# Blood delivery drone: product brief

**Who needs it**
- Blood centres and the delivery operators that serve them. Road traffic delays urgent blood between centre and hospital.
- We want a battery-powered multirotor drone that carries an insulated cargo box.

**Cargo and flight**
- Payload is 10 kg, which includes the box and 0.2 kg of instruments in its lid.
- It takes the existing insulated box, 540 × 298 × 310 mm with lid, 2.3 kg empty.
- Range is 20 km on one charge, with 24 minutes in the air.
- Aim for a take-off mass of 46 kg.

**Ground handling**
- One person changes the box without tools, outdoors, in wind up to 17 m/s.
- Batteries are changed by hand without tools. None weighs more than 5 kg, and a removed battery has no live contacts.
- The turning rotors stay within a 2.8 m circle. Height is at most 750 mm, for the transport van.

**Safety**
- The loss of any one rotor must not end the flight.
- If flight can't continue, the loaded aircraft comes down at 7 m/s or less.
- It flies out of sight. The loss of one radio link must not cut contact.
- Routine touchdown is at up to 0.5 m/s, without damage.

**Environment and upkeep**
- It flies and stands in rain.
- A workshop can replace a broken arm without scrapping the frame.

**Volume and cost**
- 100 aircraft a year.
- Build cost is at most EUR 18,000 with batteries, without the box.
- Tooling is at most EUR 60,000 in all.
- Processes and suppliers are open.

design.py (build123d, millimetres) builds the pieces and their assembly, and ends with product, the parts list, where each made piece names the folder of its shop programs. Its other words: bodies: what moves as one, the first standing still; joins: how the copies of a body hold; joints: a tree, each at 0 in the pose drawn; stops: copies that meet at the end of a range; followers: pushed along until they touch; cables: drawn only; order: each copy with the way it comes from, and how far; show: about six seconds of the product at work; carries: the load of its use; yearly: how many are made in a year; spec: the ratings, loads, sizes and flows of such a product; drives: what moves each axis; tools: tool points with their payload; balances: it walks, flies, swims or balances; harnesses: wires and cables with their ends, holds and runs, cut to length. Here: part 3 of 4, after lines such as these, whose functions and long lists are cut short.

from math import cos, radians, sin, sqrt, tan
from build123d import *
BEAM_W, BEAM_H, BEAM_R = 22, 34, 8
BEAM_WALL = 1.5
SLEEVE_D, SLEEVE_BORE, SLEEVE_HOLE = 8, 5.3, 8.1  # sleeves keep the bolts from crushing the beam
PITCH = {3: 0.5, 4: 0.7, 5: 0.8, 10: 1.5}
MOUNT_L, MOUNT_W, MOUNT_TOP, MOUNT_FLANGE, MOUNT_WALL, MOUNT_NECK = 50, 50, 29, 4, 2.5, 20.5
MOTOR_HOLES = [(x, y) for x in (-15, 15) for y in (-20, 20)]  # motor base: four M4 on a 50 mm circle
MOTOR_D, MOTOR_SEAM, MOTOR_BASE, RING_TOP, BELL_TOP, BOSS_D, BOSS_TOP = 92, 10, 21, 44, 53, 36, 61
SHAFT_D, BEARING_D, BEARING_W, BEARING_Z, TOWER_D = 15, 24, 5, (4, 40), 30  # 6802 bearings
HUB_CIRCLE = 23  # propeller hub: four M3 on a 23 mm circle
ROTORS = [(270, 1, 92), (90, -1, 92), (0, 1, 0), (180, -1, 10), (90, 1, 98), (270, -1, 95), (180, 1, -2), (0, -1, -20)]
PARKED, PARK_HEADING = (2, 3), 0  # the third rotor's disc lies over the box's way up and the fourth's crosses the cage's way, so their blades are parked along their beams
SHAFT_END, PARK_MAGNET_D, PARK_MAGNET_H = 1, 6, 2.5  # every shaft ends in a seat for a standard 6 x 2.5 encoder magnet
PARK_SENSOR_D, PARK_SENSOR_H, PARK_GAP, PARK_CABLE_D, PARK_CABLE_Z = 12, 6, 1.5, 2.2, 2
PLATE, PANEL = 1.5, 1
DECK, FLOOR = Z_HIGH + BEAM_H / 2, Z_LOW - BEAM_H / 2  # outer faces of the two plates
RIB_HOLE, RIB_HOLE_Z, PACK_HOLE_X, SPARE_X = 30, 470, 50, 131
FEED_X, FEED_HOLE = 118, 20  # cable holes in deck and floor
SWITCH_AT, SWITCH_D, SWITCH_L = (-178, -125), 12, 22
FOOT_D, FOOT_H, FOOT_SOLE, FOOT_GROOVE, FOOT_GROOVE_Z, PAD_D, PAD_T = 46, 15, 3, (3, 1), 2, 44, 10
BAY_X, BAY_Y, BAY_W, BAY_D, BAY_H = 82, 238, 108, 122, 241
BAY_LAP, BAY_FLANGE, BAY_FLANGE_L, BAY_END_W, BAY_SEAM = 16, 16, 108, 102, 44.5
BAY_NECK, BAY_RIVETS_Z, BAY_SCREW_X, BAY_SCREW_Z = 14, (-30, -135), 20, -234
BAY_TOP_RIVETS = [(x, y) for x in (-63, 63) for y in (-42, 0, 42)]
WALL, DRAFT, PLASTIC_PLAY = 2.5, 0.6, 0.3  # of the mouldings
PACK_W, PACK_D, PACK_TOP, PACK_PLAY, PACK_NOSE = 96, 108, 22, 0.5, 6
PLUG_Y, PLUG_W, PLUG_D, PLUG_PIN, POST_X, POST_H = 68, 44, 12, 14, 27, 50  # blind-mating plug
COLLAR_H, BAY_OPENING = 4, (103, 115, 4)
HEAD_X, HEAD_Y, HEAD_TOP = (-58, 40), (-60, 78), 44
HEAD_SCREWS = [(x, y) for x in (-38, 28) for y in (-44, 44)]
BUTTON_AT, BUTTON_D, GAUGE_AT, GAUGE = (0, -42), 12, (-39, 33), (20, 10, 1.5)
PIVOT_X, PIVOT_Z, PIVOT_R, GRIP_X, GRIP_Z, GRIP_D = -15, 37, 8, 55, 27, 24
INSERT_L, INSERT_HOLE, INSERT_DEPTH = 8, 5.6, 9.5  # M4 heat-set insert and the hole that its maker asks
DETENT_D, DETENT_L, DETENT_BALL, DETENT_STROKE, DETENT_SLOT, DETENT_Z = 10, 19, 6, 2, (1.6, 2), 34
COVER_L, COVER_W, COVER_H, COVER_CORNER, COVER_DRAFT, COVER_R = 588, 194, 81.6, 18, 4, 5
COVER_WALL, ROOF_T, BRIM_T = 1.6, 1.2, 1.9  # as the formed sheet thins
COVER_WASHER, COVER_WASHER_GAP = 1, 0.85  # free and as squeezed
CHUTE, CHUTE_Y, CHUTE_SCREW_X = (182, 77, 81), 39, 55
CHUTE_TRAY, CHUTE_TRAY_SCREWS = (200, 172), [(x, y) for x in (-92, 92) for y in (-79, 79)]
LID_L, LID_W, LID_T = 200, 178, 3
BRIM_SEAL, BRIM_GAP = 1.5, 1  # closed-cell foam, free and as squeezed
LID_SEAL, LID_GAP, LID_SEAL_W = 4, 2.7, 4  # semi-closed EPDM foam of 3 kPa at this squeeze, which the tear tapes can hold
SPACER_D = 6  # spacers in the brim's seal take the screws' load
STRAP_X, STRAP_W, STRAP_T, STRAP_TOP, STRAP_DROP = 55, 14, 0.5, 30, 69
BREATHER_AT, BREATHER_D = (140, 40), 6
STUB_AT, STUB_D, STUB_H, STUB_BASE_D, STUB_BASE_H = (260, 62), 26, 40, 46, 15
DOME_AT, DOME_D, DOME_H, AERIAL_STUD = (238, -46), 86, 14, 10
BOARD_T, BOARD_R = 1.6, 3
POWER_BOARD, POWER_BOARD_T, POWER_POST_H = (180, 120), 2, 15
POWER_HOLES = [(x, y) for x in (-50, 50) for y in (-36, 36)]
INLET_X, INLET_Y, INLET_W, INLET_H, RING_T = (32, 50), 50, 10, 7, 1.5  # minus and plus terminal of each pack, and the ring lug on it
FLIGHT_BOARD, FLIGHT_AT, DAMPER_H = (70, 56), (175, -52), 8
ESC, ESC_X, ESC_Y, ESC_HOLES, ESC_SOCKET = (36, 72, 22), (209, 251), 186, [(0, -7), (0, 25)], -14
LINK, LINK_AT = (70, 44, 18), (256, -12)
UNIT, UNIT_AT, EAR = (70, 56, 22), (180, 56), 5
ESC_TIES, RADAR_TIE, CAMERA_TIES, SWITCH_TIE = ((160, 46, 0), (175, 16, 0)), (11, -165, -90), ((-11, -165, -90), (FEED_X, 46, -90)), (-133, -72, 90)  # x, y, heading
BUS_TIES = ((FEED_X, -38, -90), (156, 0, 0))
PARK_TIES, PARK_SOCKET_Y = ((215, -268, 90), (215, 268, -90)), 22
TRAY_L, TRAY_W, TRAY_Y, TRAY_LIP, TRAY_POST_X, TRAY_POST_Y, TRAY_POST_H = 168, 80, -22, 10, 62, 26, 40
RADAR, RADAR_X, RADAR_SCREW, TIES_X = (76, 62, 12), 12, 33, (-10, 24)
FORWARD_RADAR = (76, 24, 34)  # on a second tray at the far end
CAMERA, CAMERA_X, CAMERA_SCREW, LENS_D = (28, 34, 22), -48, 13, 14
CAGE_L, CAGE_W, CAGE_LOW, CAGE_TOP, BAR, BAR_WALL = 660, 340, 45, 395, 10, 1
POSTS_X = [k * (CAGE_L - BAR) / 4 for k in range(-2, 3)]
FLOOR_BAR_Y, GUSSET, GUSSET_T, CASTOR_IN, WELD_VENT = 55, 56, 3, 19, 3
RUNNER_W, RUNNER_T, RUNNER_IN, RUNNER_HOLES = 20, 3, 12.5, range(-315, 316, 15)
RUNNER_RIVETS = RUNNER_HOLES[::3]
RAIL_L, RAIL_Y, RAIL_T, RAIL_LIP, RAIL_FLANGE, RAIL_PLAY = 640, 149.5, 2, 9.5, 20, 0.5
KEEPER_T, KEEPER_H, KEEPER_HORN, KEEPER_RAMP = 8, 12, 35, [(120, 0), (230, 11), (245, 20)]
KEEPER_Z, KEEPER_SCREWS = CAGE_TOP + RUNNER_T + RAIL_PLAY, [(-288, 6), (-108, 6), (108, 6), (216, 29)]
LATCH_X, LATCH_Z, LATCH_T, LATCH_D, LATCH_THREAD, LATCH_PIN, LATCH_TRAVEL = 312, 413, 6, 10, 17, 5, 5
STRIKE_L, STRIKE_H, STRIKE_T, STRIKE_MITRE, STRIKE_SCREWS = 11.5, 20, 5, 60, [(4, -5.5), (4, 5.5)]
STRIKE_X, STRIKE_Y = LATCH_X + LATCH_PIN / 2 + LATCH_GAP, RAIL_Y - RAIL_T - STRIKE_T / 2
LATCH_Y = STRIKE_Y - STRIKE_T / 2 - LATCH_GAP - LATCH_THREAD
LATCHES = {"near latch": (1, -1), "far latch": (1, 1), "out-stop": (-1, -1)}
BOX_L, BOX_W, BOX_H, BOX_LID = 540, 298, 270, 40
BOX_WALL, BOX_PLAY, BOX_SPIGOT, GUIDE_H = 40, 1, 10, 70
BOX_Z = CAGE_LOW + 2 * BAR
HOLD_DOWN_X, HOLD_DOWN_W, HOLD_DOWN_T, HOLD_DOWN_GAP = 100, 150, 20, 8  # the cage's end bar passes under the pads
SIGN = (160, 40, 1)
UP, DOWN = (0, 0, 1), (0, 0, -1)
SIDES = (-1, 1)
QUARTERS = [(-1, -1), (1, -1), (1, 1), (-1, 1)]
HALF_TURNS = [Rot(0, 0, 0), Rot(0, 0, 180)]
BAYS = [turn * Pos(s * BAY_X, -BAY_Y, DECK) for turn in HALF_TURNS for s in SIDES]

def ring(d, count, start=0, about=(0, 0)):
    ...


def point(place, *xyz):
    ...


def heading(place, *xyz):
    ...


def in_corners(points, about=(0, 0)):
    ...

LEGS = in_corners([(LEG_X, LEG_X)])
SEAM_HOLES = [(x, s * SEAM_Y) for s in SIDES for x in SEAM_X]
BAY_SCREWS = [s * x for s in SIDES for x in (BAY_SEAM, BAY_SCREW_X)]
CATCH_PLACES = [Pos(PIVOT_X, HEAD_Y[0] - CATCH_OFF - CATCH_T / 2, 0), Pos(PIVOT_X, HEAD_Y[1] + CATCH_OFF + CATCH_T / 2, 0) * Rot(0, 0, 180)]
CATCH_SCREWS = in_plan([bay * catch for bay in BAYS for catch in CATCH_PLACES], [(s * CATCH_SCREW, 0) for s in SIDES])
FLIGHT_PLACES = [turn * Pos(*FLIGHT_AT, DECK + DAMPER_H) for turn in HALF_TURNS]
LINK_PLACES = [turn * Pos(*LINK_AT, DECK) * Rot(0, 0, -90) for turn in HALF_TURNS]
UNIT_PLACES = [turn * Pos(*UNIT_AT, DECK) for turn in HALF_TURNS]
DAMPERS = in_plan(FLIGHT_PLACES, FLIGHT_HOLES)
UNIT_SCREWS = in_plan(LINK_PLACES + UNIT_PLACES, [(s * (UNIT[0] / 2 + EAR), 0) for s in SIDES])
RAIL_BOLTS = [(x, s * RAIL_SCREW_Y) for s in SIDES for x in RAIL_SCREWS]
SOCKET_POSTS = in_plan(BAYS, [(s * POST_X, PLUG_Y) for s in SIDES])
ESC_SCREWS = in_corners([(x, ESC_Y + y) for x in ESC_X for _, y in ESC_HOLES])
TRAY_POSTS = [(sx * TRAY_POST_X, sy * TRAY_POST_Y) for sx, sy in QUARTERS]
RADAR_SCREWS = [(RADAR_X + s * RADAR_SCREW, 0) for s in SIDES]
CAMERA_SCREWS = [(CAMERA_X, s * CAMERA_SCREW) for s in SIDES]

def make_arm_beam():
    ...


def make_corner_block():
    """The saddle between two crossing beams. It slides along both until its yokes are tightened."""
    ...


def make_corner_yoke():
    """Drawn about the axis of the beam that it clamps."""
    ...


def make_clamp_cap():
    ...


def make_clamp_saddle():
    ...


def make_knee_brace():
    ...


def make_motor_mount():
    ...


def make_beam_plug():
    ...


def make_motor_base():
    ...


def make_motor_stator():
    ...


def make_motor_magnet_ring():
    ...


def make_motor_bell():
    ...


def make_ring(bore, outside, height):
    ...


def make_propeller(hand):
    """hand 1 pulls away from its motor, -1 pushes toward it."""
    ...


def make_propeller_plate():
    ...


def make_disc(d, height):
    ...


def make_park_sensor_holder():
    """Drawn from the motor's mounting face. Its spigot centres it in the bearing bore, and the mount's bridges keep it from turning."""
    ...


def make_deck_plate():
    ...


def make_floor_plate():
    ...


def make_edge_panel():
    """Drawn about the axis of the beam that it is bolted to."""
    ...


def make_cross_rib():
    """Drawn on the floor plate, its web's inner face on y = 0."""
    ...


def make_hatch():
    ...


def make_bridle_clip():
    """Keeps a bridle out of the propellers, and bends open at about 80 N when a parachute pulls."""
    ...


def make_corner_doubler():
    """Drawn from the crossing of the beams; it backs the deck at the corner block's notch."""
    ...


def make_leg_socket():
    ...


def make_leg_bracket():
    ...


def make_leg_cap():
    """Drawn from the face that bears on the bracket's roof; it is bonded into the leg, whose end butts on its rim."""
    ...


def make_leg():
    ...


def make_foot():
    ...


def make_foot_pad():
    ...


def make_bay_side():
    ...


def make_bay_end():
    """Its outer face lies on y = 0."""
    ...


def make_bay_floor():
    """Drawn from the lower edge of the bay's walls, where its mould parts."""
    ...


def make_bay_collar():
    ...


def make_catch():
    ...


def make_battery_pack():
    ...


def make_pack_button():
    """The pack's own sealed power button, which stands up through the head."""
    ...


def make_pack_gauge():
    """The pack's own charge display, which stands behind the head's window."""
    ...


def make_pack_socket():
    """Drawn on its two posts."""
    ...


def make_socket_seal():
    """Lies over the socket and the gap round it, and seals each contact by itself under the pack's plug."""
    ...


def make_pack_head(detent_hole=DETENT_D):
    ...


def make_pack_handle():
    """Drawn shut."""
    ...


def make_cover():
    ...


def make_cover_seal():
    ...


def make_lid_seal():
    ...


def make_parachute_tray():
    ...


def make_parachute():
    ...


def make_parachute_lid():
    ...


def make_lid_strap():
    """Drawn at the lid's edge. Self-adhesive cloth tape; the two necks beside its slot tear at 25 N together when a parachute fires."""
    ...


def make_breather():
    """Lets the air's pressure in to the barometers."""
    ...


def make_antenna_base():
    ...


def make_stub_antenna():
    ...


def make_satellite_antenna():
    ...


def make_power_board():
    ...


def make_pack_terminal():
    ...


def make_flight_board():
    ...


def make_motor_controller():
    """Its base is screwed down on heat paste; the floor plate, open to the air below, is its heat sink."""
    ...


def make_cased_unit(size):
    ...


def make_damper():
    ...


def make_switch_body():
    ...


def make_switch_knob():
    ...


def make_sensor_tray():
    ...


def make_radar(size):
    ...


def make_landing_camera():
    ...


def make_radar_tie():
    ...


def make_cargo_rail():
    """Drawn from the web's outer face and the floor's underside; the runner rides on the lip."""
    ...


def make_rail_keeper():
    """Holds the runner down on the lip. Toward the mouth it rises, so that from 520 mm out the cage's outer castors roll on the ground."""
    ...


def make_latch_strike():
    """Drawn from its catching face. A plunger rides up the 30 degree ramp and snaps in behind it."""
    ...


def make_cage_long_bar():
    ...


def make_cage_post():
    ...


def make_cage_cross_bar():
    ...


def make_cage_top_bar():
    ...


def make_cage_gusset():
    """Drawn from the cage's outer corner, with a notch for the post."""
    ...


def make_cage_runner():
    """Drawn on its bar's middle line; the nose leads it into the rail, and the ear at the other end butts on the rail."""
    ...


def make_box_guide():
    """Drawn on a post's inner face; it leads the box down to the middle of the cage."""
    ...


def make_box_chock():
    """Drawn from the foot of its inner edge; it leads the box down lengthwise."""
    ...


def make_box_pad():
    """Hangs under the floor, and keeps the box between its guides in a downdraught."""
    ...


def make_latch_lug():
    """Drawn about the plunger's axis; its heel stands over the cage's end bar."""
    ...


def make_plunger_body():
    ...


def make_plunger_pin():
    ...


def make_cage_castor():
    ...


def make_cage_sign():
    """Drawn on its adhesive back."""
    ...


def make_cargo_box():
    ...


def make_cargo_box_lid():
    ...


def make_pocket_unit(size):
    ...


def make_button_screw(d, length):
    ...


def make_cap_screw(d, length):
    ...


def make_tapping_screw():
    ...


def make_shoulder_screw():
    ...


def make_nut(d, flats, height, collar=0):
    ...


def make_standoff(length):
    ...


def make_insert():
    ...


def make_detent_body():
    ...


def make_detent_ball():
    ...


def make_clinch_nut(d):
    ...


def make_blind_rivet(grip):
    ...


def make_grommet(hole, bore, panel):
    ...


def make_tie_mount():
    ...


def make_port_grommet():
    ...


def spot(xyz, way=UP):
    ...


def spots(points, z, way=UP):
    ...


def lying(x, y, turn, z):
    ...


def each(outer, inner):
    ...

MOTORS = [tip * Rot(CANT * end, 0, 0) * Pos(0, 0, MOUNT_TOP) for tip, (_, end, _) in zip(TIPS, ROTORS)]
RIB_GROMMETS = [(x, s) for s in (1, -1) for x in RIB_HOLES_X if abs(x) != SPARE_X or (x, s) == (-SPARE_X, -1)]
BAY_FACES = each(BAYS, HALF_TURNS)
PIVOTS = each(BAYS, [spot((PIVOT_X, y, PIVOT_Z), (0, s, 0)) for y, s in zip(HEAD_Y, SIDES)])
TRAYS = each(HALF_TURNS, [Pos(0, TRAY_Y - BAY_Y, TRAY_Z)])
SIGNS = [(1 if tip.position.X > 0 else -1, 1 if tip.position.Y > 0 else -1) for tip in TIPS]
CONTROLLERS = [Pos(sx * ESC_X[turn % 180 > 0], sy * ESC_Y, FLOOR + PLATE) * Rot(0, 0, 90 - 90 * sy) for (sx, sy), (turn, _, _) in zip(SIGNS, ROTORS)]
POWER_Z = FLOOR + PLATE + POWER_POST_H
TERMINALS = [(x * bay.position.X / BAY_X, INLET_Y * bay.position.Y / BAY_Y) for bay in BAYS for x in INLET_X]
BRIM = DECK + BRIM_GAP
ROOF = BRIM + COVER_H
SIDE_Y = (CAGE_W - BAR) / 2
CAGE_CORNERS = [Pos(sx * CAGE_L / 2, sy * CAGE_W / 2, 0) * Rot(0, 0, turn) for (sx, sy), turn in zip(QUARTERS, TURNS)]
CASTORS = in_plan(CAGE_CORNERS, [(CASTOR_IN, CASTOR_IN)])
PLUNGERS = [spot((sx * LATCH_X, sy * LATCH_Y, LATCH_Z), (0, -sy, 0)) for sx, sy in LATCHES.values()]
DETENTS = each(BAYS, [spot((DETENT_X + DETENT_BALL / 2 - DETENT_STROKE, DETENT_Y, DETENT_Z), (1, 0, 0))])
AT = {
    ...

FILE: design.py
    "Leg": spots(LEGS, PAD_T + FOOT_SOLE),
    "Foot": spots(LEGS, PAD_T),
    "Foot pad": spots(LEGS, 0),
    "Bay side": BAY_FACES,
    "Bay end": each(BAY_FACES, [Pos(0, PANEL - BAY_D / 2, 0)]),
    "Bay seam rivet": each(BAY_FACES, [spot((s * BAY_SEAM, -BAY_D / 2, z), (0, -1, 0)) for s in SIDES for z in BAY_RIVETS_Z]),
    "Bay top rivet": each(BAYS, spots(BAY_TOP_RIVETS, 0)),
    "Bay floor": each(BAYS, [Pos(0, 0, -BAY_H)]),
    "Bay floor screw": each(BAY_FACES, [spot((x, PANEL * (abs(x) < BAY_SEAM) - BAY_D / 2, BAY_SCREW_Z), (0, -1, 0)) for x in BAY_SCREWS]),
    "Bay collar": BAYS,
    "Socket seal": each(BAYS, [Pos(0, PLUG_Y, COLLAR_H)]),
    "Catch": each(BAYS, CATCH_PLACES),
    "Catch screw": spots(CATCH_SCREWS, DECK - PLATE, DOWN),
    "Socket post": spots(SOCKET_POSTS, FLOOR + PLATE),
    "Pack socket": each(BAYS, [Pos(0, PLUG_Y, FLOOR + PLATE + POST_H - DECK)]),
    "Pack socket screw": spots(SOCKET_POSTS, FLOOR + PLATE + POST_H + 3),
    "Battery pack": BAYS,
    "Pack button": each(BAYS, [Pos(*BUTTON_AT, PACK_TOP)]),
    "Pack gauge": each(BAYS, [Pos(GAUGE_AT[0], HEAD_Y[0] + WALL + 1, PACK_TOP)]),
    "Detent body": DETENTS,
    "Detent ball": DETENTS,
    "Pack head": BAYS,
    "Head screw": each(BAYS, spots(HEAD_SCREWS, PACK_TOP + 3)),
    "Pivot insert": PIVOTS,
    "Pivot screw": PIVOTS,
    "Wave washer": PIVOTS,
    "Pack handle": BAYS,
    "Board post": spots(POWER_HOLES, FLOOR + PLATE),
    "Power board": [Pos(0, 0, POWER_Z)],
    "Power board screw": spots(POWER_HOLES, POWER_Z + POWER_BOARD_T),
    "Pack terminal": spots(TERMINALS, POWER_Z + POWER_BOARD_T),
    "Terminal screw": spots(TERMINALS, POWER_Z + POWER_BOARD_T + INLET_H + RING_T),
    "Motor controller": CONTROLLERS,
    "Floor screw": spots(POWER_HOLES + SOCKET_POSTS + ESC_SCREWS, FLOOR, DOWN),
    "Floor tie mount": [lying(sx * x, sy * y, sy * (90 - sx * (90 - way)), FLOOR + PLATE) for (sx, sy), (turn, _, _) in zip(SIGNS, ROTORS) for x, y, way in [ESC_TIES[turn % 180 > 0]]]
                       + each(HALF_TURNS, [lying(*RADAR_TIE, FLOOR + PLATE)]) + [lying(*tie, FLOOR + PLATE) for tie in (CAMERA_TIES[0], SWITCH_TIE, *PARK_TIES)],
    "Deck tie mount": each(HALF_TURNS, [lying(*tie, DECK) for tie in BUS_TIES]) + [lying(*CAMERA_TIES[1], DECK)],
    "Damper": spots(DAMPERS, DECK),
    "Flight board": FLIGHT_PLACES,
    "Flight board screw": spots(DAMPERS, DECK + DAMPER_H + BOARD_T),
    "Radio": LINK_PLACES[:1],
    "Modem": LINK_PLACES[1:],
    "Vision computer": UNIT_PLACES[:1],
    "Parachute trigger": UNIT_PLACES[1:],
    "Unit screw": spots(UNIT_SCREWS, DECK + PLATE),
    "Arming switch": spots([SWITCH_AT], DECK),
    "Arming knob": spots([SWITCH_AT], DECK),
    "Switch nut": spots([SWITCH_AT], DECK - PLATE, DOWN),
    "Parachute tray": [Pos(0, 0, DECK)],
    "Parachute": spots([(0, s * CHUTE_Y) for s in SIDES], DECK + PLATE),
    "Parachute screw": spots(in_corners([(CHUTE_SCREW_X, CHUTE_Y)]), DECK, DOWN),
    "Parachute tray screw": spots(CHUTE_TRAY_SCREWS, DECK + PLATE),
    "Cover seal": [Pos(0, 0, DECK)],
    "Cover spacer": spots(SEAM_HOLES, DECK),
    "Cover": [Pos(0, 0, BRIM)],
    "Breather": spots(in_corners([BREATHER_AT]), ROOF),

    "Cover washer": spots(SEAM_HOLES, BRIM + BRIM_T),
    "Cover screw": spots(SEAM_HOLES, BRIM + BRIM_T + COVER_WASHER_GAP),
    "Lid seal": [Pos(0, 0, ROOF)],
    "Parachute lid": [Pos(0, 0, ROOF + LID_GAP)],
    "Lid strap": each(HALF_TURNS, [Pos(s * STRAP_X, COVER_W / 2 - (COVER_H + LID_GAP + LID_T) * tan(radians(COVER_DRAFT)), ROOF + LID_GAP + LID_T) for s in SIDES]),
    "Antenna base": each(HALF_TURNS, [Pos(*STUB_AT, ROOF)]),
    "Stub antenna": each(HALF_TURNS, [Pos(*STUB_AT, ROOF + STUB_BASE_H)]),
    "Satellite antenna": each(HALF_TURNS, [Pos(*DOME_AT, ROOF)]),
    "Antenna nut": each(HALF_TURNS, spots([STUB_AT, DOME_AT], ROOF - ROOF_T, DOWN)),
    "Sensor tray": TRAYS,
    "Tray post": each(TRAYS, spots(TRAY_POSTS, 0)),
    "Tray upper screw": each(TRAYS, spots(TRAY_POSTS, TRAY_POST_H + WALL)),
    "Tray lower screw": each(TRAYS, spots(TRAY_POSTS, -PLATE, DOWN)),
    "Height radar": [TRAYS[0] * Pos(RADAR_X, 0, 0)],
    "Obstacle radar": [TRAYS[1] * Pos(RADAR_X, 0, 0)],
    "Landing camera": [TRAYS[0] * Pos(CAMERA_X, 0, 0)],
    "Radar screw": each(TRAYS, spots(RADAR_SCREWS, -PLATE, DOWN)),
    "Camera screw": each(TRAYS[:1], spots(CAMERA_SCREWS, -PLATE, DOWN)),
    "Radar tie": [TRAYS[0] * Pos(x, 0, 0) for x in TIES_X],
    "Cargo rail": each(HALF_TURNS, [Pos(0, RAIL_Y, FLOOR)]),
    "Rail screw": spots(RAIL_BOLTS, FLOOR - RAIL_T, DOWN),
    "Rail keeper": [Plane((0, s * (RAIL_Y + KEEPER_T / 2), KEEPER_Z), (1, 0, 0), (0, -1, 0)).location for s in (1, -1)],
    "Keeper screw": [spot((x, s * (RAIL_Y - RAIL_T), KEEPER_Z + z), (0, -s, 0)) for s in (1, -1) for x, z in KEEPER_SCREWS],
    "Latch strike": [Pos(STRIKE_X, s * STRIKE_Y, LATCH_Z) * Rot(90 + 90 * s, 0, 0) for s in (1, -1)],
    "Strike screw": [spot((STRIKE_X + x, s * RAIL_Y, LATCH_Z + z), (0, s, 0)) for s in (1, -1) for x, z in STRIKE_SCREWS],
    "Box pad": [Plane((s * HOLD_DOWN_X, 0, FLOOR), (0, 1, 0), (-1, 0, 0)).location for s in SIDES],
    "Cage long bar": [Pos(0, s * y, z) for y, z in ((SIDE_Y, CAGE_LOW + BAR / 2), (FLOOR_BAR_Y, BOX_Z - BAR / 2)) for s in SIDES],
    "Cage top bar": [Pos(0, s * SIDE_Y, CAGE_TOP - BAR / 2) for s in SIDES],
    "Cage post": [Plane((x, s * SIDE_Y, (CAGE_LOW + CAGE_TOP) / 2), UP, (0, -s, 0)).location for s in SIDES for x in POSTS_X],
    "Cage cross bar": [Plane((x, 0, z), (0, 1, 0), DOWN).location for x, z in
                       [(x, CAGE_LOW + BAR / 2) for x in POSTS_X]
                       + [(s * POSTS_X[-1], z) for z in ((CAGE_LOW + CAGE_TOP) / 2, CAGE_TOP - 1.5 * BAR - GUSSET_T) for s in SIDES]],
    "Cage gusset": each([Pos(0, 0, CAGE_LOW - GUSSET_T), Pos(0, 0, CAGE_TOP - BAR - GUSSET_T)], CAGE_CORNERS),
    "Cage castor": spots(CASTORS, CAGE_LOW - GUSSET_T),
    "Castor nut": spots(CASTORS, CAGE_LOW),
    "Cage runner": [Pos(0, s * SIDE_Y, CAGE_TOP + RUNNER_T / 2) * Rot(90 - 90 * s, 0, 0) for s in SIDES],
    "Runner rivet": spots([(x, s * SIDE_Y) for s in SIDES for x in RUNNER_RIVETS], CAGE_TOP + RUNNER_T),
    "Box guide": [Plane((x, s * (CAGE_W / 2 - BAR), BOX_Z), (0, -s, 0), (-s, 0, 0)).location for s in SIDES for x in POSTS_X[1::2]],
    "Box chock": [Plane((sx * (BOX_L / 2 + BOX_PLAY), sy * FLOOR_BAR_Y, BOX_Z), (sx, 0, 0), (0, -sx, 0)).location for sx, sy in QUARTERS],
    "Latch lug": [Plane((sx * LATCH_X, sy * (LATCH_Y + LATCH_T / 2), LATCH_Z), (-sx, 0, 0), (0, sx, 0)).location for sx, sy in LATCHES.values()],
    "Plunger body": PLUNGERS,
    "Plunger pin": PLUNGERS,
    "Cage sign": [Plane((CAGE_L / 2, 0, CAGE_TOP - BAR - GUSSET_T - SIGN[1] / 2), (0, 1, 0), (1, 0, 0)).location],
    "Cargo box": [Pos(0, 0, BOX_Z)],
    "Cargo box lid": [Pos(0, 0, BOX_Z + BOX_H)],
    "Temperature logger": spots([(-120, 0)], BOX_Z + BOX_H - BOX_SPIGOT, DOWN),
    "Box camera": spots([(0, 0)], BOX_Z + BOX_H - BOX_SPIGOT, DOWN),  # it watches the load
    "Hotspot": spots([(120, 0)], BOX_Z + BOX_H - BOX_SPIGOT, DOWN),
}


def placed(name, piece):
    return [place * piece for place in AT[name]]


if __name__ == "__main__":
    m3x6, m3x8, m4x8, m4x30 = make_button_screw(3, 6), make_button_screw(3, 8), make_button_screw(4, 8), make_button_screw(4, 30)
    rivet = make_blind_rivet(PLATE + PANEL)
    assembly = Compound(children=[
        *placed("Arm beam", make_arm_beam()),  # Arm beam
        *placed("Corner block", make_corner_block()),  # Corner block
        *placed("Corner yoke", make_corner_yoke()),  # Corner yoke
        *placed("Yoke screw", make_cap_screw(3, 12)),  # Yoke screw
        *placed("Clamp cap", make_clamp_cap()),  # Clamp cap
        *placed("Clamp saddle", make_clamp_saddle()),  # Clamp saddle
        *placed("Clamp screw", m4x30),  # Clamp screw
        *placed("Knee brace", make_knee_brace()),  # Knee brace
        *placed("Brace bolt", make_cap_screw(5, 45)),  # Brace bolt
        *placed("Brace nut", make_nut(5, 8, 4.7, 1.5)),  # Brace nut
        *placed("Beam sleeve", make_ring(SLEEVE_BORE, SLEEVE_D, BEAM_W)),  # Beam sleeve
        *placed("Port grommet", make_port_grommet()),  # Port grommet
        *placed("Beam plug", make_beam_plug()),  # Beam plug
        *placed("Motor mount", make_motor_mount()),  # Motor mount
        *placed("Mount rivet", make_blind_rivet(MOUNT_WALL + BEAM_WALL)),  # Mount rivet
        *placed("Pinch screw", make_cap_screw(3, 12)),  # Pinch screw
        *placed("Motor screw", make_cap_screw(4, 12)),  # Motor screw
        *placed("Motor base", make_motor_base()),  # Motor base
        *placed("Motor stator", make_motor_stator()),  # Motor stator
        *placed("Motor bearing outer ring", make_ring(18.2, BEARING_D, BEARING_W)),  # Motor bearing outer ring
        *placed("Motor bearing inner ring", make_ring(SHAFT_D, 17.9, BEARING_W)),  # Motor bearing inner ring
        *placed("Motor circlip", make_ring(SHAFT_D - 0.8, 17.6, 1)),  # Motor circlip
        *placed("Motor magnet ring", make_motor_magnet_ring()),  # Motor magnet ring
        *placed("Motor bell", make_motor_bell()),  # Motor bell
        *placed("Park magnet", make_disc(PARK_MAGNET_D, PARK_MAGNET_H)),  # Park magnet
        *placed("Park sensor", make_disc(PARK_SENSOR_D, PARK_SENSOR_H)),  # Park sensor
        *placed("Park sensor holder", make_park_sensor_holder()),  # Park sensor holder
        *placed("Upper propeller", make_propeller(1)),  # Upper propeller
        *placed("Lower propeller", make_propeller(-1)),  # Lower propeller
        *placed("Propeller plate", make_propeller_plate()),  # Propeller plate
        *placed("Propeller screw", make_button_screw(3, 20)),  # Propeller screw
        *placed("Deck plate", make_deck_plate()),  # Deck plate
        *placed("Floor plate", make_floor_plate()),  # Floor plate
        *placed("Edge panel", make_edge_panel()),  # Edge panel
        *placed("Edge rivet", rivet),  # Edge rivet
        *placed("Beam bolt", m4x30),  # Beam bolt
        *placed("Leg bolt", make_button_screw(5, 35)),  # Leg bolt
        *placed("Beam rivet", make_blind_rivet(PANEL + BEAM_WALL)),  # Beam rivet
        *placed("Floor nut", make_clinch_nut(4)),  # Floor nut
        *placed("Flange nut", make_clinch_nut(4)),  # Flange nut
        *placed("Deck nut", make_clinch_nut(3)),  # Deck nut
        *placed("Cross rib", make_cross_rib()),  # Cross rib
        *placed("Rib nut", make_clinch_nut(3)),  # Rib nut
        *placed("Rib ear nut", make_clinch_nut(4)),  # Rib ear nut
        *placed("Rib rivet", rivet),  # Rib rivet
        *placed("Rib grommet", make_grommet(RIB_HOLE, 24, PANEL)),  # Rib grommet
        *placed("Deck grommet", make_grommet(FEED_HOLE, 15, PLATE)),  # Deck grommet
        *placed("Floor grommet", make_grommet(FEED_HOLE, 15, PLATE)),  # Floor grommet
        *placed("Hatch", make_hatch()),  # Hatch
        *placed("Hatch screw", m3x6),  # Hatch screw
        *placed("Bridle clip", make_bridle_clip()),  # Bridle clip
        *placed("Corner doubler", make_corner_doubler()),  # Corner doubler
        *placed("Deck rivet", rivet),  # Deck rivet
        *placed("Leg socket", make_leg_socket()),  # Leg socket
        *placed("Leg socket screw", m4x8),  # Leg socket screw
        *placed("Leg bracket", make_leg_bracket()),  # Leg bracket
        *placed("Leg bracket screw", m4x8),  # Leg bracket screw
        *placed("Leg screw", make_button_screw(4, 12)),  # Leg screw
        *placed("Leg cap", make_leg_cap()),  # Leg cap
        *placed("Leg", make_leg()),  # Leg
        *placed("Foot", make_foot()),  # Foot
        *placed("Foot pad", make_foot_pad()),  # Foot pad
        *placed("Bay side", make_bay_side()),  # Bay side
        *placed("Bay end", make_bay_end()),  # Bay end
        *placed("Bay seam rivet", make_blind_rivet(2 * PANEL)),  # Bay seam rivet
        *placed("Bay top rivet", rivet),  # Bay top rivet
        *placed("Bay floor", make_bay_floor()),  # Bay floor
        *placed("Bay floor screw", make_tapping_screw()),  # Bay floor screw
        *placed("Bay collar", make_bay_collar()),  # Bay collar
        *placed("Socket seal", make_socket_seal()),  # Socket seal
        *placed("Catch", make_catch()),  # Catch
        *placed("Catch screw", m3x6),  # Catch screw
        *placed("Socket post", make_standoff(POST_H)),  # Socket post
        *placed("Pack socket", make_pack_socket()),  # Pack socket
        *placed("Pack socket screw", m3x8),  # Pack socket screw
        *placed("Battery pack", make_battery_pack()),  # Battery pack
        *placed("Pack button", make_pack_button()),  # Pack button
        *placed("Pack gauge", make_pack_gauge()),  # Pack gauge
        *placed("Pack head", make_pack_head()),  # Pack head
        *placed("Detent body", make_detent_body()),  # Detent body
        *placed("Detent ball", make_detent_ball()),  # Detent ball
        *placed("Head screw", m3x8),  # Head screw
        *placed("Pivot insert", make_insert()),  # Pivot insert
        *placed("Pivot screw", make_shoulder_screw()),  # Pivot screw
        *placed("Wave washer", make_ring(5.3, 10, 0.5)),  # Wave washer
        *placed("Pack handle", make_pack_handle()),  # Pack handle
        *placed("Board post", make_standoff(POWER_POST_H)),  # Board post
        *placed("Power board", make_power_board()),  # Power board
        *placed("Power board screw", m3x6),  # Power board screw
        *placed("Pack terminal", make_pack_terminal()),  # Pack terminal
        *placed("Terminal screw", make_button_screw(5, 8)),  # Terminal screw
        *placed("Motor controller", make_motor_controller()),  # Motor controller
        *placed("Floor screw", m3x6),  # Floor screw
        *placed("Floor tie mount", make_tie_mount()),  # Floor tie mount
        *placed("Deck tie mount", make_tie_mount()),  # Deck tie mount
        *placed("Damper", make_damper()),  # Damper
        *placed("Flight board", make_flight_board()),  # Flight board
        *placed("Flight board screw", m3x6),  # Flight board screw
        *placed("Radio", make_cased_unit(LINK)),  # Radio
        *placed("Modem", make_cased_unit(LINK)),  # Modem
        *placed("Vision computer", make_cased_unit(UNIT)),  # Vision computer
        *placed("Parachute trigger", make_cased_unit(UNIT)),  # Parachute trigger
        *placed("Unit screw", m3x6),  # Unit screw
        *placed("Arming switch", make_switch_body()),  # Arming switch
        *placed("Arming knob", make_switch_knob()),  # Arming knob
        *placed("Switch nut", make_nut(SWITCH_D, 18, 6)),  # Switch nut
        *placed("Parachute tray", make_parachute_tray()),  # Parachute tray
        *placed("Parachute", make_parachute()),  # Parachute
        *placed("Parachute screw", m4x8),  # Parachute screw
        *placed("Parachute tray screw", m3x6),  # Parachute tray screw
        *placed("Cover seal", make_cover_seal()),  # Cover seal
        *placed("Cover spacer", make_ring(3.2, SPACER_D, BRIM_GAP)),  # Cover spacer
        *placed("Cover", make_cover()),  # Cover
        *placed("Breather", make_breather()),  # Breather
        *placed("Lid seal", make_lid_seal()),  # Lid seal
        *placed("Cover washer", make_ring(3.2, 7, COVER_WASHER)),  # Cover washer
        *placed("Cover screw", m3x8),  # Cover screw
        *placed("Parachute lid", make_parachute_lid()),  # Parachute lid
        *placed("Lid strap", make_lid_strap()),  # Lid strap
        *placed("Antenna base", make_antenna_base()),  # Antenna base
        *placed("Stub antenna", make_stub_antenna()),  # Stub antenna
        *placed("Satellite antenna", make_satellite_antenna()),  # Satellite antenna
        *placed("Antenna nut", make_nut(AERIAL_STUD, 16, 5)),  # Antenna nut
        *placed("Sensor tray", make_sensor_tray()),  # Sensor tray
        *placed("Tray post", make_standoff(TRAY_POST_H)),  # Tray post
        *placed("Tray upper screw", m3x8),  # Tray upper screw
        *placed("Tray lower screw", m3x6),  # Tray lower screw
        *placed("Height radar", make_radar(RADAR)),  # Height radar
        *placed("Obstacle radar", make_radar(FORWARD_RADAR)),  # Obstacle radar
        *placed("Landing camera", make_landing_camera()),  # Landing camera
        *placed("Radar screw", m3x6),  # Radar screw
        *placed("Camera screw", m3x6),  # Camera screw
        *placed("Radar tie", make_radar_tie()),  # Radar tie
        *placed("Cargo rail", make_cargo_rail()),  # Cargo rail
        *placed("Rail screw", m4x8),  # Rail screw
        *placed("Rail keeper", make_rail_keeper()),  # Rail keeper
        *placed("Keeper screw", make_tapping_screw()),  # Keeper screw
        *placed("Latch strike", make_latch_strike()),  # Latch strike
        *placed("Strike screw", m3x6),  # Strike screw
        *placed("Box pad", make_box_pad()),  # Box pad
        *placed("Cage long bar", make_cage_long_bar()),  # Cage long bar
        *placed("Cage top bar", make_cage_top_bar()),  # Cage top bar
        *placed("Cage post", make_cage_post()),  # Cage post
        *placed("Cage cross bar", make_cage_cross_bar()),  # Cage cross bar
        *placed("Cage gusset", make_cage_gusset()),  # Cage gusset
        *placed("Cage castor", make_cage_castor()),  # Cage castor
        *placed("Castor nut", make_nut(4, 7, 3.2, 1.8)),  # Castor nut
        *placed("Cage runner", make_cage_runner()),  # Cage runner
        *placed("Runner rivet", make_blind_rivet(RUNNER_T + BAR_WALL)),  # Runner rivet
        *placed("Box guide", make_box_guide()),  # Box guide
        *placed("Box chock", make_box_chock()),  # Box chock
        *placed("Latch lug", make_latch_lug()),  # Latch lug
        *placed("Plunger body", make_plunger_body()),  # Plunger body
        *placed("Plunger pin", make_plunger_pin()),  # Plunger pin
        *placed("Cage sign", make_cage_sign()),  # Cage sign
        *placed("Cargo box", make_cargo_box()),  # Cargo box
        *placed("Cargo box lid", make_cargo_box_lid()),  # Cargo box lid
        *placed("Temperature logger", make_pocket_unit((70, 40, 16))),  # Temperature logger
        *placed("Box camera", make_pocket_unit((40, 40, 25))),  # Box camera
        *placed("Hotspot", make_pocket_unit((95, 58, 14))),  # Hotspot
    ])


# ================================================================ The product
def all_of(*names):
    return [f"{name}-{k + 1}" for name in names for k in range(len(AT[name]))]


def share(k, count, *names):
    """The copies that belong to the k-th of so many like sub-assemblies."""
    return [copy for name in names for n in [len(AT[name]) // count] for copy in all_of(name)[k * n:(k + 1) * n]]


def place_of(copy):
    name, _, number = copy.rpartition("-")
    return AT[name][int(number) - 1]


def put(copies, way=UP, travel=40):
    return {"put": [copies] if isinstance(copies, str) else copies, "from": way, "travel": travel}


def fit(copies, travel=35, axis=UP):
    """Steps that bring copies in along an axis of their own, one step for each direction."""
    ways = {}
    for copy in copies:
        ways.setdefault(heading(place_of(copy), *axis), []).append(copy)
    return [put(group, way, travel) for way, group in ways.items()]


def aside(name, steps, way=UP, travel=60):
    return [{"group": name, "steps": steps}, put("@" + name, way, travel)]


def made(name, material, finish, **more):
    return {name: {"folder": name.lower().replace(" ", "_"), "material": material, "finish": finish, **more}}


def bought(what, *names, **more):
    return {name: {"bought": what, **more} for name in names}


def tapped(d, points, z0, z1):
    return [{"male": False, "d": d, "pitch": PITCH[d], "from": [x, y, z0], "to": [x, y, z1]} for x, y in points]


def stud(d, pitch, z0, z1):
    return [{"male": True, "d": d, "pitch": pitch, "from": [0, 0, z0], "to": [0, 0, z1]}]


def standoff(name, length):
    depth = min(8, length / 2)
    return bought(f"hexagon standoff M3 x {length}, female-female, 5.5 across flats, aluminium", name, material="aluminium", finish="aluminium", grams=0.06 * length,
                  threads=tapped(3, [(0, 0)], 0, depth) + tapped(3, [(0, 0)], length, length - depth))


BAR_STOCK, SHEET = "aluminium 6061-T6", "aluminium 5052-H32"
BEIGE, GREY, WHITE, CAGE_PAINT = "#b9a98a paint", "aluminium", "#f2f2ee plastic", "#d9dbdd paint"
MOTOR = "brushless outrunner motor 8324, 100 KV, 12S, 36 A steady and 60 A peak, rainproof, drained either way up, on two 6802 bearings, shaft end bored 6.2 x 2.5"
PACK = ("lithium-ion battery pack 12S 44.4 V 16 Ah, 80 A steady and 130 A for 10 s, with protection board (BMS), thermistor, 100 A fuse, precharge, "
        "two-way output switch, power button and charge gauge")
DETENT = "ball plunger M10 x 19, slot, steel, 20 to 40 N"
BOX = "insulated blood box 540 x 298 x 310 with push-fit lid, 40 mm foam"
PLUNGER = "index plunger M10x1, pin 5, travel 5, no rest position"
SWITCH = "sealed rotary changeover switch M12, safe-armed with detent, potted leads, 30 V 1 A"
RIVET = "sealed blind rivet ISO 15973, 3.2 x {}, aluminium, grip {}"
STEEL_RIVET = "sealed blind rivet ISO 16585, 3.2 x {}, stainless, grip {}"

PIECES = {
    **made("Corner block", BAR_STOCK, GREY),
    **made("Corner yoke", BAR_STOCK, GREY),
    **made("Clamp cap", BAR_STOCK, GREY),
    **made("Clamp saddle", BAR_STOCK, GREY),
    **made("Knee brace", BAR_STOCK, GREY),
    **made("Motor mount", BAR_STOCK, GREY),
    **made("Beam plug", "PA12", "black plastic"),
    **made("Propeller plate", BAR_STOCK, GREY),
    **made("Park sensor holder", "PA12", "black plastic"),
    **made("Deck plate", SHEET, BEIGE),
    **made("Floor plate", SHEET, GREY),
    **made("Edge panel", SHEET, GREY),
    **made("Cross rib", SHEET, GREY),
    **made("Hatch", SHEET, BEIGE),
    **made("Bridle clip", SHEET, GREY),
    **made("Corner doubler", SHEET, GREY),
    **made("Leg socket", BAR_STOCK, GREY),
    **made("Leg bracket", BAR_STOCK, GREY),
    **made("Leg cap", BAR_STOCK, GREY),
    **made("Foot", BAR_STOCK, GREY),
    **made("Foot pad", "rubber EPDM", "#b4b5ad rubber"),
    **made("Bay side", SHEET, GREY),
    **made("Bay end", SHEET, GREY),
    **made("Bay floor", "PA6-GF30", "#a3a3a0 plastic"),
    **made("Bay collar", "PA12", "#7a5c3a plastic"),
    **made("Socket seal", "foam", "black rubber"),
    **made("Catch", BAR_STOCK, GREY),
    **made("Pack head", "ASA", WHITE),
    **made("Pack handle", "PA6-GF30", WHITE),
    **made("Power board", "FR4", "green"),
    **made("Flight board", "FR4", "green"),
    **made("Parachute tray", SHEET, GREY),
    **made("Cover", "ASA", WHITE),
    **made("Cover seal", "foam", "black rubber"),
    **made("Lid seal", "foam", "black rubber"),
    **made("Parachute lid", "ASA", "#2b2d33 plastic"),
    **made("Lid strap", "fabric", "black fabric"),
    **made("Antenna base", "PA12", WHITE),
    **made("Sensor tray", SHEET, GREY),
    **made("Cargo rail", SHEET, GREY),
    **made("Rail keeper", "PET", WHITE),
    **made("Latch strike", "stainless steel 304", "stainless steel"),
    **made("Box pad", "foam", "black rubber"),
    **made("Cage long bar", BAR_STOCK, CAGE_PAINT),
    **made("Cage top bar", BAR_STOCK, CAGE_PAINT),
    **made("Cage post", BAR_STOCK, CAGE_PAINT),
    **made("Cage cross bar", BAR_STOCK, CAGE_PAINT),
    **made("Cage gusset", BAR_STOCK, CAGE_PAINT),
    **made("Box chock", BAR_STOCK, CAGE_PAINT),
    **made("Latch lug", BAR_STOCK, CAGE_PAINT),
    **made("Box guide", "rubber EPDM", "black rubber"),
    **made("Cage runner", "acetal (POM)", WHITE),
    **bought("carbon fibre tube 22 x 34 x 1.5, twill outside, supplied cut to 1650 and drilled", "Arm beam", material="carbon fibre", finish="#333335 plastic", grams=355),
    **bought("glass-epoxy tube EP GC 22, 40 x 1.5, supplied cut to length", "Leg", material="glass fibre epoxy", finish="#cfd2b4 plastic", grams=165),
    **bought(MOTOR, "Motor base", material="aluminium", finish="aluminium", grams=104, threads=tapped(4, MOTOR_HOLES, 0, 9)),
    **bought(MOTOR, "Motor stator", material="electrical steel and copper", finish="copper", grams=405),
    **bought(MOTOR, "Motor magnet ring", material="steel", finish="chrome", grams=165),
    **bought(MOTOR, "Motor bell", material="aluminium", finish="aluminium", grams=93, threads=tapped(3, ring(HUB_CIRCLE, 4, 45), BOSS_TOP, BOSS_TOP - 8)),
    **bought(MOTOR, "Motor bearing outer ring", material="bearing steel", finish="steel", grams=4.5),
    **bought(MOTOR, "Motor bearing inner ring", material="bearing steel", finish="steel", grams=2.5),
    **bought(MOTOR, "Motor circlip", material="spring steel", finish="blackened steel", grams=0.6),
    **bought("carbon propeller 30 x 10, two blades, anticlockwise", "Upper propeller", material="carbon fibre", finish="#eeeeea paint", grams=105),
    **bought("carbon propeller 30 x 10, two blades, clockwise", "Lower propeller", material="carbon fibre", finish="#eeeeea paint", grams=105),
    **bought("potted sensorless motor controller, 12S, 60 A, two CAN ports and stop input, propeller parking with 5 V angle input, XT90 and MR60 sockets", "Motor controller",
             material="aluminium", finish="black paint", grams=95, threads=tapped(3, ESC_HOLES, 0, 6)),
    **bought("disc magnet 6 x 2.5, magnetised across, neodymium N35H, epoxy coated", "Park magnet", material="neodymium magnet", finish="black paint", grams=0.53),
    **bought("potted on-axis magnetic angle sensor 12 x 6, absolute, analogue output, 5 V 20 mA, IP67, to 125 C, with screened lead", "Park sensor",
             material="aluminium", finish="black paint", grams=1.5),
    **bought(PACK, "Battery pack", material="PC-ABS case", finish="#5b4630 plastic", grams=3600, threads=tapped(3, HEAD_SCREWS, PACK_TOP, PACK_TOP - 8)),
    **bought(PACK, "Pack button", material="PC", finish="#55575c plastic", grams=3),
    **bought(PACK, "Pack gauge", material="PC", finish="black plastic", grams=3),
    **bought(DETENT, "Detent body", material="mild steel", finish="blackened steel", grams=8.89, threads=stud(DETENT_D, PITCH[DETENT_D], -DETENT_L, 0)),
    **bought(DETENT, "Detent ball", material="hardened steel", finish="hardened steel", grams=0.883),
    **bought("blind-mating battery socket with potted leads and drained wells, 2 x 120 A and 3 signal contacts that float 1 mm, 100 V", "Pack socket",
             material="PA6", finish="black plastic", grams=22),
    **bought("solder-in power terminal M5, 85 A, tinned brass", "Pack terminal", material="brass", finish="zinc steel", grams=5, threads=tapped(5, [(0, 0)], 0, INLET_H)),
    **bought("telemetry radio 1.4 GHz, 12 V 4 W", "Radio", material="aluminium", finish="dark grey paint", grams=65),
    **bought("4G/5G modem, 12 V 5 W", "Modem", material="aluminium", finish="dark grey paint", grams=70),
    **bought("vision computer, 12 V 10 W, conduction cooled", "Vision computer", material="aluminium", finish="black paint", grams=130),
    **bought("parachute trigger with own backup supply and motor cut-off contact, 12 V 1 W", "Parachute trigger", material="ABS", finish="#c8501e plastic", grams=80),
    **bought("packed toroidal parachute 5 m2 (300 g in 0.9 litre) in a launcher, with 3 mm aramid bridle of 6 kN", "Parachute", material="nylon", finish="black plastic", grams=580,
             threads=tapped(4, [(s * CHUTE_SCREW_X, 0) for s in SIDES], 0, 8)),
    **bought("stub antenna 26 x 40, sealed stud mount, SMA socket", "Stub antenna", material="ASA", finish="black plastic", grams=25, threads=stud(AERIAL_STUD, 1, 0, -STUB_BASE_H - AERIAL_STUD)),
    **bought("RTK satellite receiver with antenna and compass, 86 mm, sealed stud mount, 5 V 1 W", "Satellite antenna", material="ASA", finish="#e9e7dc plastic", grams=75,
             threads=stud(AERIAL_STUD, 1, 0, -AERIAL_STUD)),
    **bought("radar altimeter 24 GHz, CAN, 12 V 2 W", "Height radar", material="PC", finish="#6d6d6a plastic", grams=70, threads=tapped(3, [(s * RADAR_SCREW, 0) for s in SIDES], 0, 6)),
    **bought("obstacle radar 77 GHz, CAN, 12 V 3 W", "Obstacle radar", material="PC", finish="#6d6d6a plastic", grams=80, threads=tapped(3, [(s * RADAR_SCREW, 0) for s in SIDES], 0, 6)),
    **bought("sealed USB camera, 5 V 1 W", "Landing camera", material="aluminium", finish="dark grey paint", grams=35, threads=tapped(3, [(0, s * CAMERA_SCREW) for s in SIDES], 0, 6)),
    **bought(SWITCH, "Arming switch", material="brass", finish="black plastic", grams=14, threads=stud(SWITCH_D, 1, 0, -12)),
    **bought(SWITCH, "Arming knob", material="PA6", finish="black plastic", grams=4),
    **bought(BOX, "Cargo box", material="ABS", finish="#1b35a8 plastic", grams=1750),
    **bought(BOX, "Cargo box lid", material="ABS", finish="#1b35a8 plastic", grams=550),
    **bought("wireless temperature logger, self-contained, with adhesive pad", "Temperature logger", material="ABS", finish="white plastic", grams=45),
    **bought("wireless box camera, self-contained, with adhesive pad", "Box camera", material="ABS", finish="black plastic", grams=45),
    **bought("wireless mobile hotspot, self-contained, with adhesive pad", "Hotspot", material="ABS", finish="white plastic", grams=85),
    **bought("printed aluminium sign 160 x 40 x 1, self-adhesive: 'Arming switch to SAFE. See that both blades on this side lie along their beams. Then move the cage.'",
             "Cage sign", material="aluminium", finish="#f2c400 paint", grams=17),
    **bought(PLUNGER, "Plunger body", material="zinc steel", finish="zinc steel", grams=10, threads=stud(LATCH_D, 1, -1, -LATCH_THREAD)),
    **bought(PLUNGER, "Plunger pin", material="steel pin, blackened, with a pa6 knob", finish="black", grams=10),
    **bought("miniature ball castor 9, M4 stem", "Cage castor", material="stainless steel", finish="stainless steel", grams=9, threads=stud(4, PITCH[4], 0, 9)),
    **bought("rubber damper 8 x 8, M3 stud and tapped hole", "Damper", material="rubber", finish="black rubber", grams=1.5,
             threads=stud(3, PITCH[3], 0, -5) + tapped(3, [(0, 0)], DAMPER_H, DAMPER_H - 5.5)),
    **bought("rubber grommet for a 30 mm hole, 30 x 24, 1 mm panel", "Rib grommet", material="rubber", finish="black rubber", grams=2.8, flexible=True),
    **bought("rubber grommet for a 20 mm hole, 20 x 15, 1.5 mm panel", "Deck grommet", "Floor grommet", material="rubber", finish="black rubber", grams=1.9, flexible=True),
    **bought("oval rubber grommet for a 46 x 15 slot, 1.5 mm panel", "Port grommet", material="rubber", finish="black rubber", grams=1, flexible=True),
    **bought("round spacer 6 x 3.2 x 1, nylon", "Cover spacer", material="PA6", finish="white plastic", grams=0.02),
    **bought("sealing washer 3.2 x 7 x 1, EPDM", "Cover washer", material="rubber EPDM", finish="black rubber", grams=0.04),
    **bought("adhesive cable tie mount 19 x 19", "Floor tie mount", "Deck tie mount", material="ABS", finish="black plastic", grams=0.8),
    **bought("cable tie 4.8 x 250, nylon, 220 N", "Radar tie", material="PA6", finish="white plastic", grams=1.4, flexible=True),
    **bought(RIVET.format(6, "1.5 to 3.5"), "Edge rivet", "Rib rivet", "Bay top rivet", "Bay seam rivet", "Deck rivet",
             material="aluminium AlMg3.5", finish="aluminium", grams=0.3, set=True),
    **bought(RIVET.format(8, "3.5 to 5"), "Runner rivet", material="aluminium AlMg3.5", finish="aluminium", grams=0.4, set=True),
    **bought(STEEL_RIVET.format(8, "1.5 to 3"), "Beam rivet", material="stainless steel", finish="stainless steel", grams=0.8, set=True),
    **bought(STEEL_RIVET.format(10, "3 to 5"), "Mount rivet", material="stainless steel", finish="stainless steel", grams=0.9, set=True),
    **bought("bond-in membrane breather 6, for a 3.4 hole", "Breather", material="PA6", finish="#9a9a98 plastic", grams=0.1),
    **bought("shoulder screw 5 x 4, M4, stainless", "Pivot screw", material="stainless steel", finish="stainless steel", grams=3.4, threads=stud(4, PITCH[4], -2, -8)),
    **bought("round spacer 8 x 5.3 x 22, anodised aluminium", "Beam sleeve", material="aluminium", finish="aluminium", grams=1.7),
    **bought("light wave spring washer 5.3 x 10, 0.2 strip, free height 1.2, 45 N at 0.5", "Wave washer", material="stainless spring steel 301", finish="stainless steel", grams=0.1),
    **standoff("Socket post", POST_H),
    **standoff("Board post", POWER_POST_H),
    **standoff("Tray post", TRAY_POST_H),
    # Every machine screw without a lock nut is bought with a nylon locking patch
    **bought("ISO7380 M3x6", "Hatch screw", "Catch screw", "Power board screw", "Floor screw", "Flight board screw", "Unit screw", "Parachute tray screw",
             "Tray lower screw", "Radar screw", "Camera screw", "Strike screw", finish="stainless steel"),
    **bought("ISO7380 M3x8", "Pack socket screw", "Head screw", "Cover screw", "Tray upper screw", finish="stainless steel"),
    **bought("ISO7380 M3x20", "Propeller screw", finish="stainless steel"),
    **bought("ISO7380 M4x8", "Leg socket screw", "Leg bracket screw", "Parachute screw", "Rail screw", finish="stainless steel"),
    **bought("ISO7380 M4x12", "Leg screw", finish="stainless steel"),
    **bought("ISO7380 M4x30", "Clamp screw", "Beam bolt", finish="stainless steel"),
    **bought("ISO7380 M5x8", "Terminal screw", finish="stainless steel"),
    **bought("ISO7380 M5x35", "Leg bolt", finish="stainless steel"),
    **bought("ISO4762 M3x12", "Pinch screw", "Yoke screw", finish="stainless steel"),
    **bought("ISO4762 M4x12", "Motor screw", finish="stainless steel"),
    **bought("ISO4762 M5x45", "Brace bolt", finish="stainless steel"),
    **bought("TAPPING 2.9x9.5", "Bay floor screw", "Keeper screw", finish="stainless steel"),
    **bought("ISO7040 M5", "Brace nut"),
    **bought("ISO10511 M4", "Castor nut"),
    **bought("ISO4035 M10x1", "Antenna nut"),
    **bought("ISO4035 M12x1", "Switch nut"),
    **bought("CLINCH M3", "Deck nut", "Rib nut"),
    **bought("CLINCH M4", "Floor nut", "Flange nut", "Rib ear nut"),
    **bought("knurled heat-set insert M4 x 8, 6.3 over the knurl, for a 5.6 hole", "Pivot insert", material="brass", finish="brass", grams=1,
             threads=tapped(4, [(0, 0)], 0, -INSERT_L)),
}

PROPELLERS = [f"{'Lower' if k % 2 else 'Upper'} propeller-{k // 2 + 1}" for k in range(8)]
MOTOR_FIXED = ("Motor base", "Motor stator", "Motor bearing outer ring")
MOTOR_TURNING = ("Motor bell", "Motor magnet ring", "Motor bearing inner ring", "Motor circlip")
PACK_PARTS = ("Battery pack", "Pack button", "Pack gauge")
BOX_UNITS = all_of("Temperature logger", "Box camera", "Hotspot")

BODIES = {
    "airframe": ["Deck plate-1"],
    **{f"rotor {k + 1}": share(k, 8, *MOTOR_TURNING, "Propeller plate", "Propeller screw") + [PROPELLERS[k]] + ([f"Park magnet-{PARKED.index(k) + 1}"] if k in PARKED else []) for k in range(8)},
    **{f"pack {k + 1}": share(k, 4, *PACK_PARTS, "Pack head", "Head screw", "Pivot insert", "Pivot screw", "Wave washer", "Detent body") for k in range(4)},
    **{f"ball {k + 1}": share(k, 4, "Detent ball") for k in range(4)},
    **{f"handle {k + 1}": share(k, 4, "Pack handle") for k in range(4)},
    "cage": all_of("Cage long bar", "Cage top bar", "Cage post", "Cage cross bar", "Cage gusset", "Cage castor", "Castor nut", "Cage runner", "Runner rivet",
                   "Box guide", "Box chock", "Latch lug", "Plunger body", "Cage sign"),
    "box": ["Cargo box-1"],
    "box lid": ["Cargo box lid-1"] + BOX_UNITS,
    **{f"{name} pin": [pin] for name, pin in zip(LATCHES, all_of("Plunger pin"))},
    "arming knob": ["Arming knob-1"],
}

# The cage is TIG welded.
CAGE_WELDS = (
    [(f"Cage cross bar-{k + 1}", f"Cage long bar-{bar}") for k in range(5) for bar in (1, 2, 3, 4)]
    + [(f"Cage post-{5 * side + k + 1}", f"{bar}-{side + 1}") for side in (0, 1) for k in range(5) for bar in ("Cage long bar", "Cage top bar")]
    + [(f"Cage cross bar-{bar}", f"Cage post-{post}") for bars, posts in (((6, 8), (1, 6)), ((7, 9), (5, 10))) for bar in bars for post in posts]
    + [(chock, f"Cage long bar-{bar}") for chock, bar in zip(all_of("Box chock"), (3, 3, 4, 4))]
    + [(f"Cage gusset-{k + 1}", f"Cage cross bar-{bar}") for k, bar in enumerate((1, 5, 5, 1, 8, 9, 9, 8))]
    + [(f"Cage gusset-{k + 1}", f"Cage {'top' if k > 3 else 'long'} bar-{k % 4 // 2 + 1}") for k in range(8)]
    + [(lug, f"Cage gusset-{gusset}") for lug, gusset in zip(all_of("Latch lug"), (6, 7, 5))])

RIVETED = (
    [(rivet, sheet) for name, sheets in (("Edge rivet", all_of("Edge panel")), ("Rib rivet", all_of("Cross rib")[::-1]),
                                         ("Bay seam rivet", all_of("Bay end")), ("Bay top rivet", [side for k in range(4) for side in share(k, 4, "Bay side")[::-1]]),
                                         ("Runner rivet", all_of("Cage top bar")), ("Deck rivet", ["Deck plate-1"]), ("Beam rivet", all_of("Arm beam")),
                                         ("Mount rivet", [f"Arm beam-{turn // 90 + 1}" for turn, _, _ in ROTORS]))
     for k, sheet in enumerate(sheets) for rivet in share(k, len(sheets), name)])

YOKED = [f"Arm beam-{3 - sx}" for sx, _ in QUARTERS] + [f"Arm beam-{2 + sy}" for _, sy in QUARTERS]
JOINS = (
    [[half, beam, "clamp"] for halves in (all_of("Corner yoke"), 2 * all_of("Corner block")) for half, beam in zip(halves, YOKED)]
    + [[f"{name}-{k + 1}", f"Arm beam-{turn // 90 + 1}", how] for k, (turn, _, _) in enumerate(ROTORS) for name, how in (("Motor mount", "clamp"), ("Beam plug", "glue"))]
    # The park magnets are bonded with epoxy, the park sensors and their holders with neutral-cure silicone.
    + [[f"{a}-{n}", b, "glue"] for n, k in enumerate(PARKED, 1)
       for a, b in (("Park magnet", f"Motor bell-{k + 1}"), ("Park sensor", f"Park sensor holder-{n}"), ("Park sensor holder", f"Motor base-{k + 1}"))]
    + [[sleeve, f"Arm beam-{k + 1}", "glue"] for k in range(4) for sleeve in share(k, 4, "Beam sleeve")]
    + [[half, f"Arm beam-{k + 1}", "clamp"] for k in range(4) for half in share(k, 4, "Clamp cap", "Clamp saddle")]
    + [[nut, "Floor plate-1", "press"] for nut in all_of("Floor nut")]
    + [[nut, "Deck plate-1", "press"] for nut in all_of("Flange nut", "Deck nut")]
    + [[nut, f"Cross rib-{k + 1}", "press"] for k in range(2) for nut in share(k, 2, "Rib nut", "Rib ear nut")]
    + [[f"{a}-{k + 1}", f"{b}-{k + 1}", "glue"] for k in range(4) for a, b in (("Leg cap", "Leg"), ("Foot", "Leg"), ("Foot pad", "Foot"))]
    + [[copy, "Deck plate-1", "glue"] for copy in all_of("Bay collar", "Deck tie mount", "Cover seal")]
    + [[copy, "Cover-1", "glue"] for copy in all_of("Lid seal", "Antenna base", "Breather")]
    + [[seal, collar, "glue"] for seal, collar in zip(all_of("Socket seal"), all_of("Bay collar"))]
    + [[terminal, "Power board-1", "solder"] for terminal in all_of("Pack terminal")]
    + [[copy, f"Battery pack-{k + 1}", "glue"] for k in range(4) for copy in share(k, 4, "Pack button", "Pack gauge")]  # potted in by the pack's maker
    + [[copy, "Floor plate-1", "glue"] for copy in all_of("Floor tie mount", "Box pad")]
    + [[grommet, f"{plate} plate-1", "snap"] for plate in ("Deck", "Floor") for grommet in all_of(f"{plate} grommet")]
    + [[grommet, f"Cross rib-{1 if side > 0 else 2}", "snap"] for grommet, (_, side) in zip(all_of("Rib grommet"), RIB_GROMMETS)]
    + [[grommet, f"Arm beam-{k + 1}", "snap"] for k in range(4) for grommet in share(k, 4, "Port grommet")]
    # The knurled inserts are melted in
    + [[insert, f"Pack head-{k + 1}", "press"] for k in range(4) for insert in share(k, 4, "Pivot insert")]
    + [[strap, other, "glue"] for strap in all_of("Lid strap") for other in ("Parachute lid-1", "Cover-1")]
    + [[guide, f"Cage post-{post}", "glue"] for guide, post in zip(all_of("Box guide"), (2, 4, 7, 9))]
    + [["Cage sign-1", "Cage cross bar-9", "glue"]]
    + [[unit, "Cargo box lid-1", "glue"] for unit in BOX_UNITS]
    # Ratchet cable ties
    + [[tie, "Sensor tray-1", "tie"] for tie in all_of("Radar tie")]
    + [[rivet, sheet, "stake"] for rivet, sheet in RIVETED]
    + [[a, b, "weld"] for a, b in CAGE_WELDS])

PACK_TRAVEL = 240
UNLATCHED = dict.fromkeys(LATCHES, LATCH_TRAVEL)
PARK = {f"rotor {k + 1}": ROTORS[k][1] * (PARK_HEADING - ROTORS[k][2]) for k in PARKED if ROTORS[k][2] != PARK_HEADING}  # the third rotor is drawn parked
JOINTS = (
    [{"name": f"rotor {k + 1}", "type": "hinge", "on": "airframe", "moves": f"rotor {k + 1}", "at": point(motor, 0, 0, MOTOR_BASE), "axis": heading(motor, *UP)}
     for k, motor in enumerate(MOTORS)]
    + [{"name": f"pack {k + 1}", "type": "slide", "on": "airframe", "moves": f"pack {k + 1}", "at": point(bay, 0, 0, 0), "axis": UP, "range": [0, PACK_TRAVEL],
        "comes_out": True, "after": {f"handle {k + 1}": 90}, "holds_by": "hand"} for k, bay in enumerate(BAYS)]
    + [{"name": f"handle {k + 1}", "type": "hinge", "on": f"pack {k + 1}", "moves": f"handle {k + 1}", "at": point(bay, PIVOT_X, 0, PIVOT_Z), "axis": heading(bay, 0, -1, 0),
        "range": [0, 90], "holds_by": [f"Wave washer-{2 * k + 1}", f"Pack handle-{k + 1}"]} for k, bay in enumerate(BAYS)]
    + [{"name": f"detent {k + 1}", "type": "slide", "on": f"pack {k + 1}", "moves": f"ball {k + 1}", "at": point(detent, 0, 0, 0), "axis": heading(detent, *DOWN),
        "range": [0, DETENT_STROKE]} for k, detent in enumerate(DETENTS)]
    + [{"name": name, "type": "slide", "on": "cage", "moves": f"{name} pin", "at": point(plunger, 0, 0, 0), "axis": heading(plunger, *UP), "range": [0, LATCH_TRAVEL],
        "holds_by": share(k, 3, "Plunger body", "Plunger pin")} for k, (name, plunger) in enumerate(zip(LATCHES, PLUNGERS))]
    + [{"name": "cage", "type": "slide", "on": "airframe", "moves": "cage", "at": [0, 0, CAGE_TOP], "axis": [1, 0, 0], "range": [0, CAGE_L], "comes_out": True,
        "after": {**PARK, **UNLATCHED}, "holds_by": ["Plunger pin-1", "Latch strike-2"]},
       {"name": "box", "type": "slide", "on": "cage", "moves": "box", "at": [0, 0, BOX_Z], "axis": UP, "range": [0, CAGE_TOP + RUNNER_T - BOX_Z], "comes_out": True, "lifts_off": True,
        "after": {**PARK, **UNLATCHED, "cage": CAGE_L}},
       {"name": "box lid", "type": "slide", "on": "box", "moves": "box lid", "at": [0, 0, BOX_Z + BOX_H], "axis": UP, "range": [0, BOX_LID], "comes_out": True, "lifts_off": True,
        "after": {**PARK, **UNLATCHED, "cage": CAGE_L}},
       {"name": "arm", "type": "hinge", "on": "airframe", "moves": "arming knob", "at": [*SWITCH_AT, DECK], "axis": UP, "range": [0, 90],
        "holds_by": ["Arming switch-1", "Arming knob-1"]}])

STOPS = (
    [{"joint": f"pack {k + 1}", "at": 0, "between": [f"Battery pack-{k + 1}", f"Bay floor-{k + 1}"]} for k in range(4)]
    + [{"joint": f"handle {k + 1}", "at": at, "between": [f"Pack handle-{k + 1}", other]} for k in range(4) for at, other in ((0, f"Catch-{2 * k + 1}"), (90, f"Pack head-{k + 1}"))]
    + [{"joint": "cage", "at": 0, "between": ["Cage runner-2", "Cargo rail-1"]},
       {"joint": "box", "at": 0, "between": ["Cargo box-1", "Cage long bar-3"]},
       {"joint": "box lid", "at": 0, "between": ["Cargo box lid-1", "Cargo box-1"]}])

X, Y = (1, 0, 0), (0, 1, 0)
FLOOR_STEPS = [
    put("Floor plate-1"), *fit(all_of("Floor nut", "Floor grommet", "Floor tie mount"), 10),
    *[step for k in range(2) for step in aside(f"rib {k + 1}", [
        put(f"Cross rib-{k + 1}"), *fit(share(k, 2, "Rib nut", "Rib ear nut"), 8),
        *fit([grommet for grommet, (_, side) in zip(all_of("Rib grommet"), RIB_GROMMETS) if side == (1, -1)[k]], 10)])],
    *fit(all_of("Rib rivet")), put(all_of("Leg socket", "Motor controller", "Board post", "Socket post"), UP, 80), *fit(all_of("Leg socket screw", "Floor screw")),
    *aside("power board", [put("Power board-1"), put(all_of("Pack terminal"))], UP, 70), put(all_of("Pack socket"), UP, 70),
    *fit(all_of("Power board screw", "Pack socket screw")), *fit(all_of("Terminal screw")),
    *[step for k, s in enumerate((1, -1)) for step in aside(f"rail {k + 1}", [
        put(f"Cargo rail-{k + 1}"), put(f"Rail keeper-{k + 1}", (0, s, 0)), put(f"Latch strike-{k + 1}", (0, -s, 0)), *fit(share(k, 2, "Keeper screw", "Strike screw"))], DOWN)],
    *fit(all_of("Rail screw")), put(all_of("Box pad"), DOWN)]
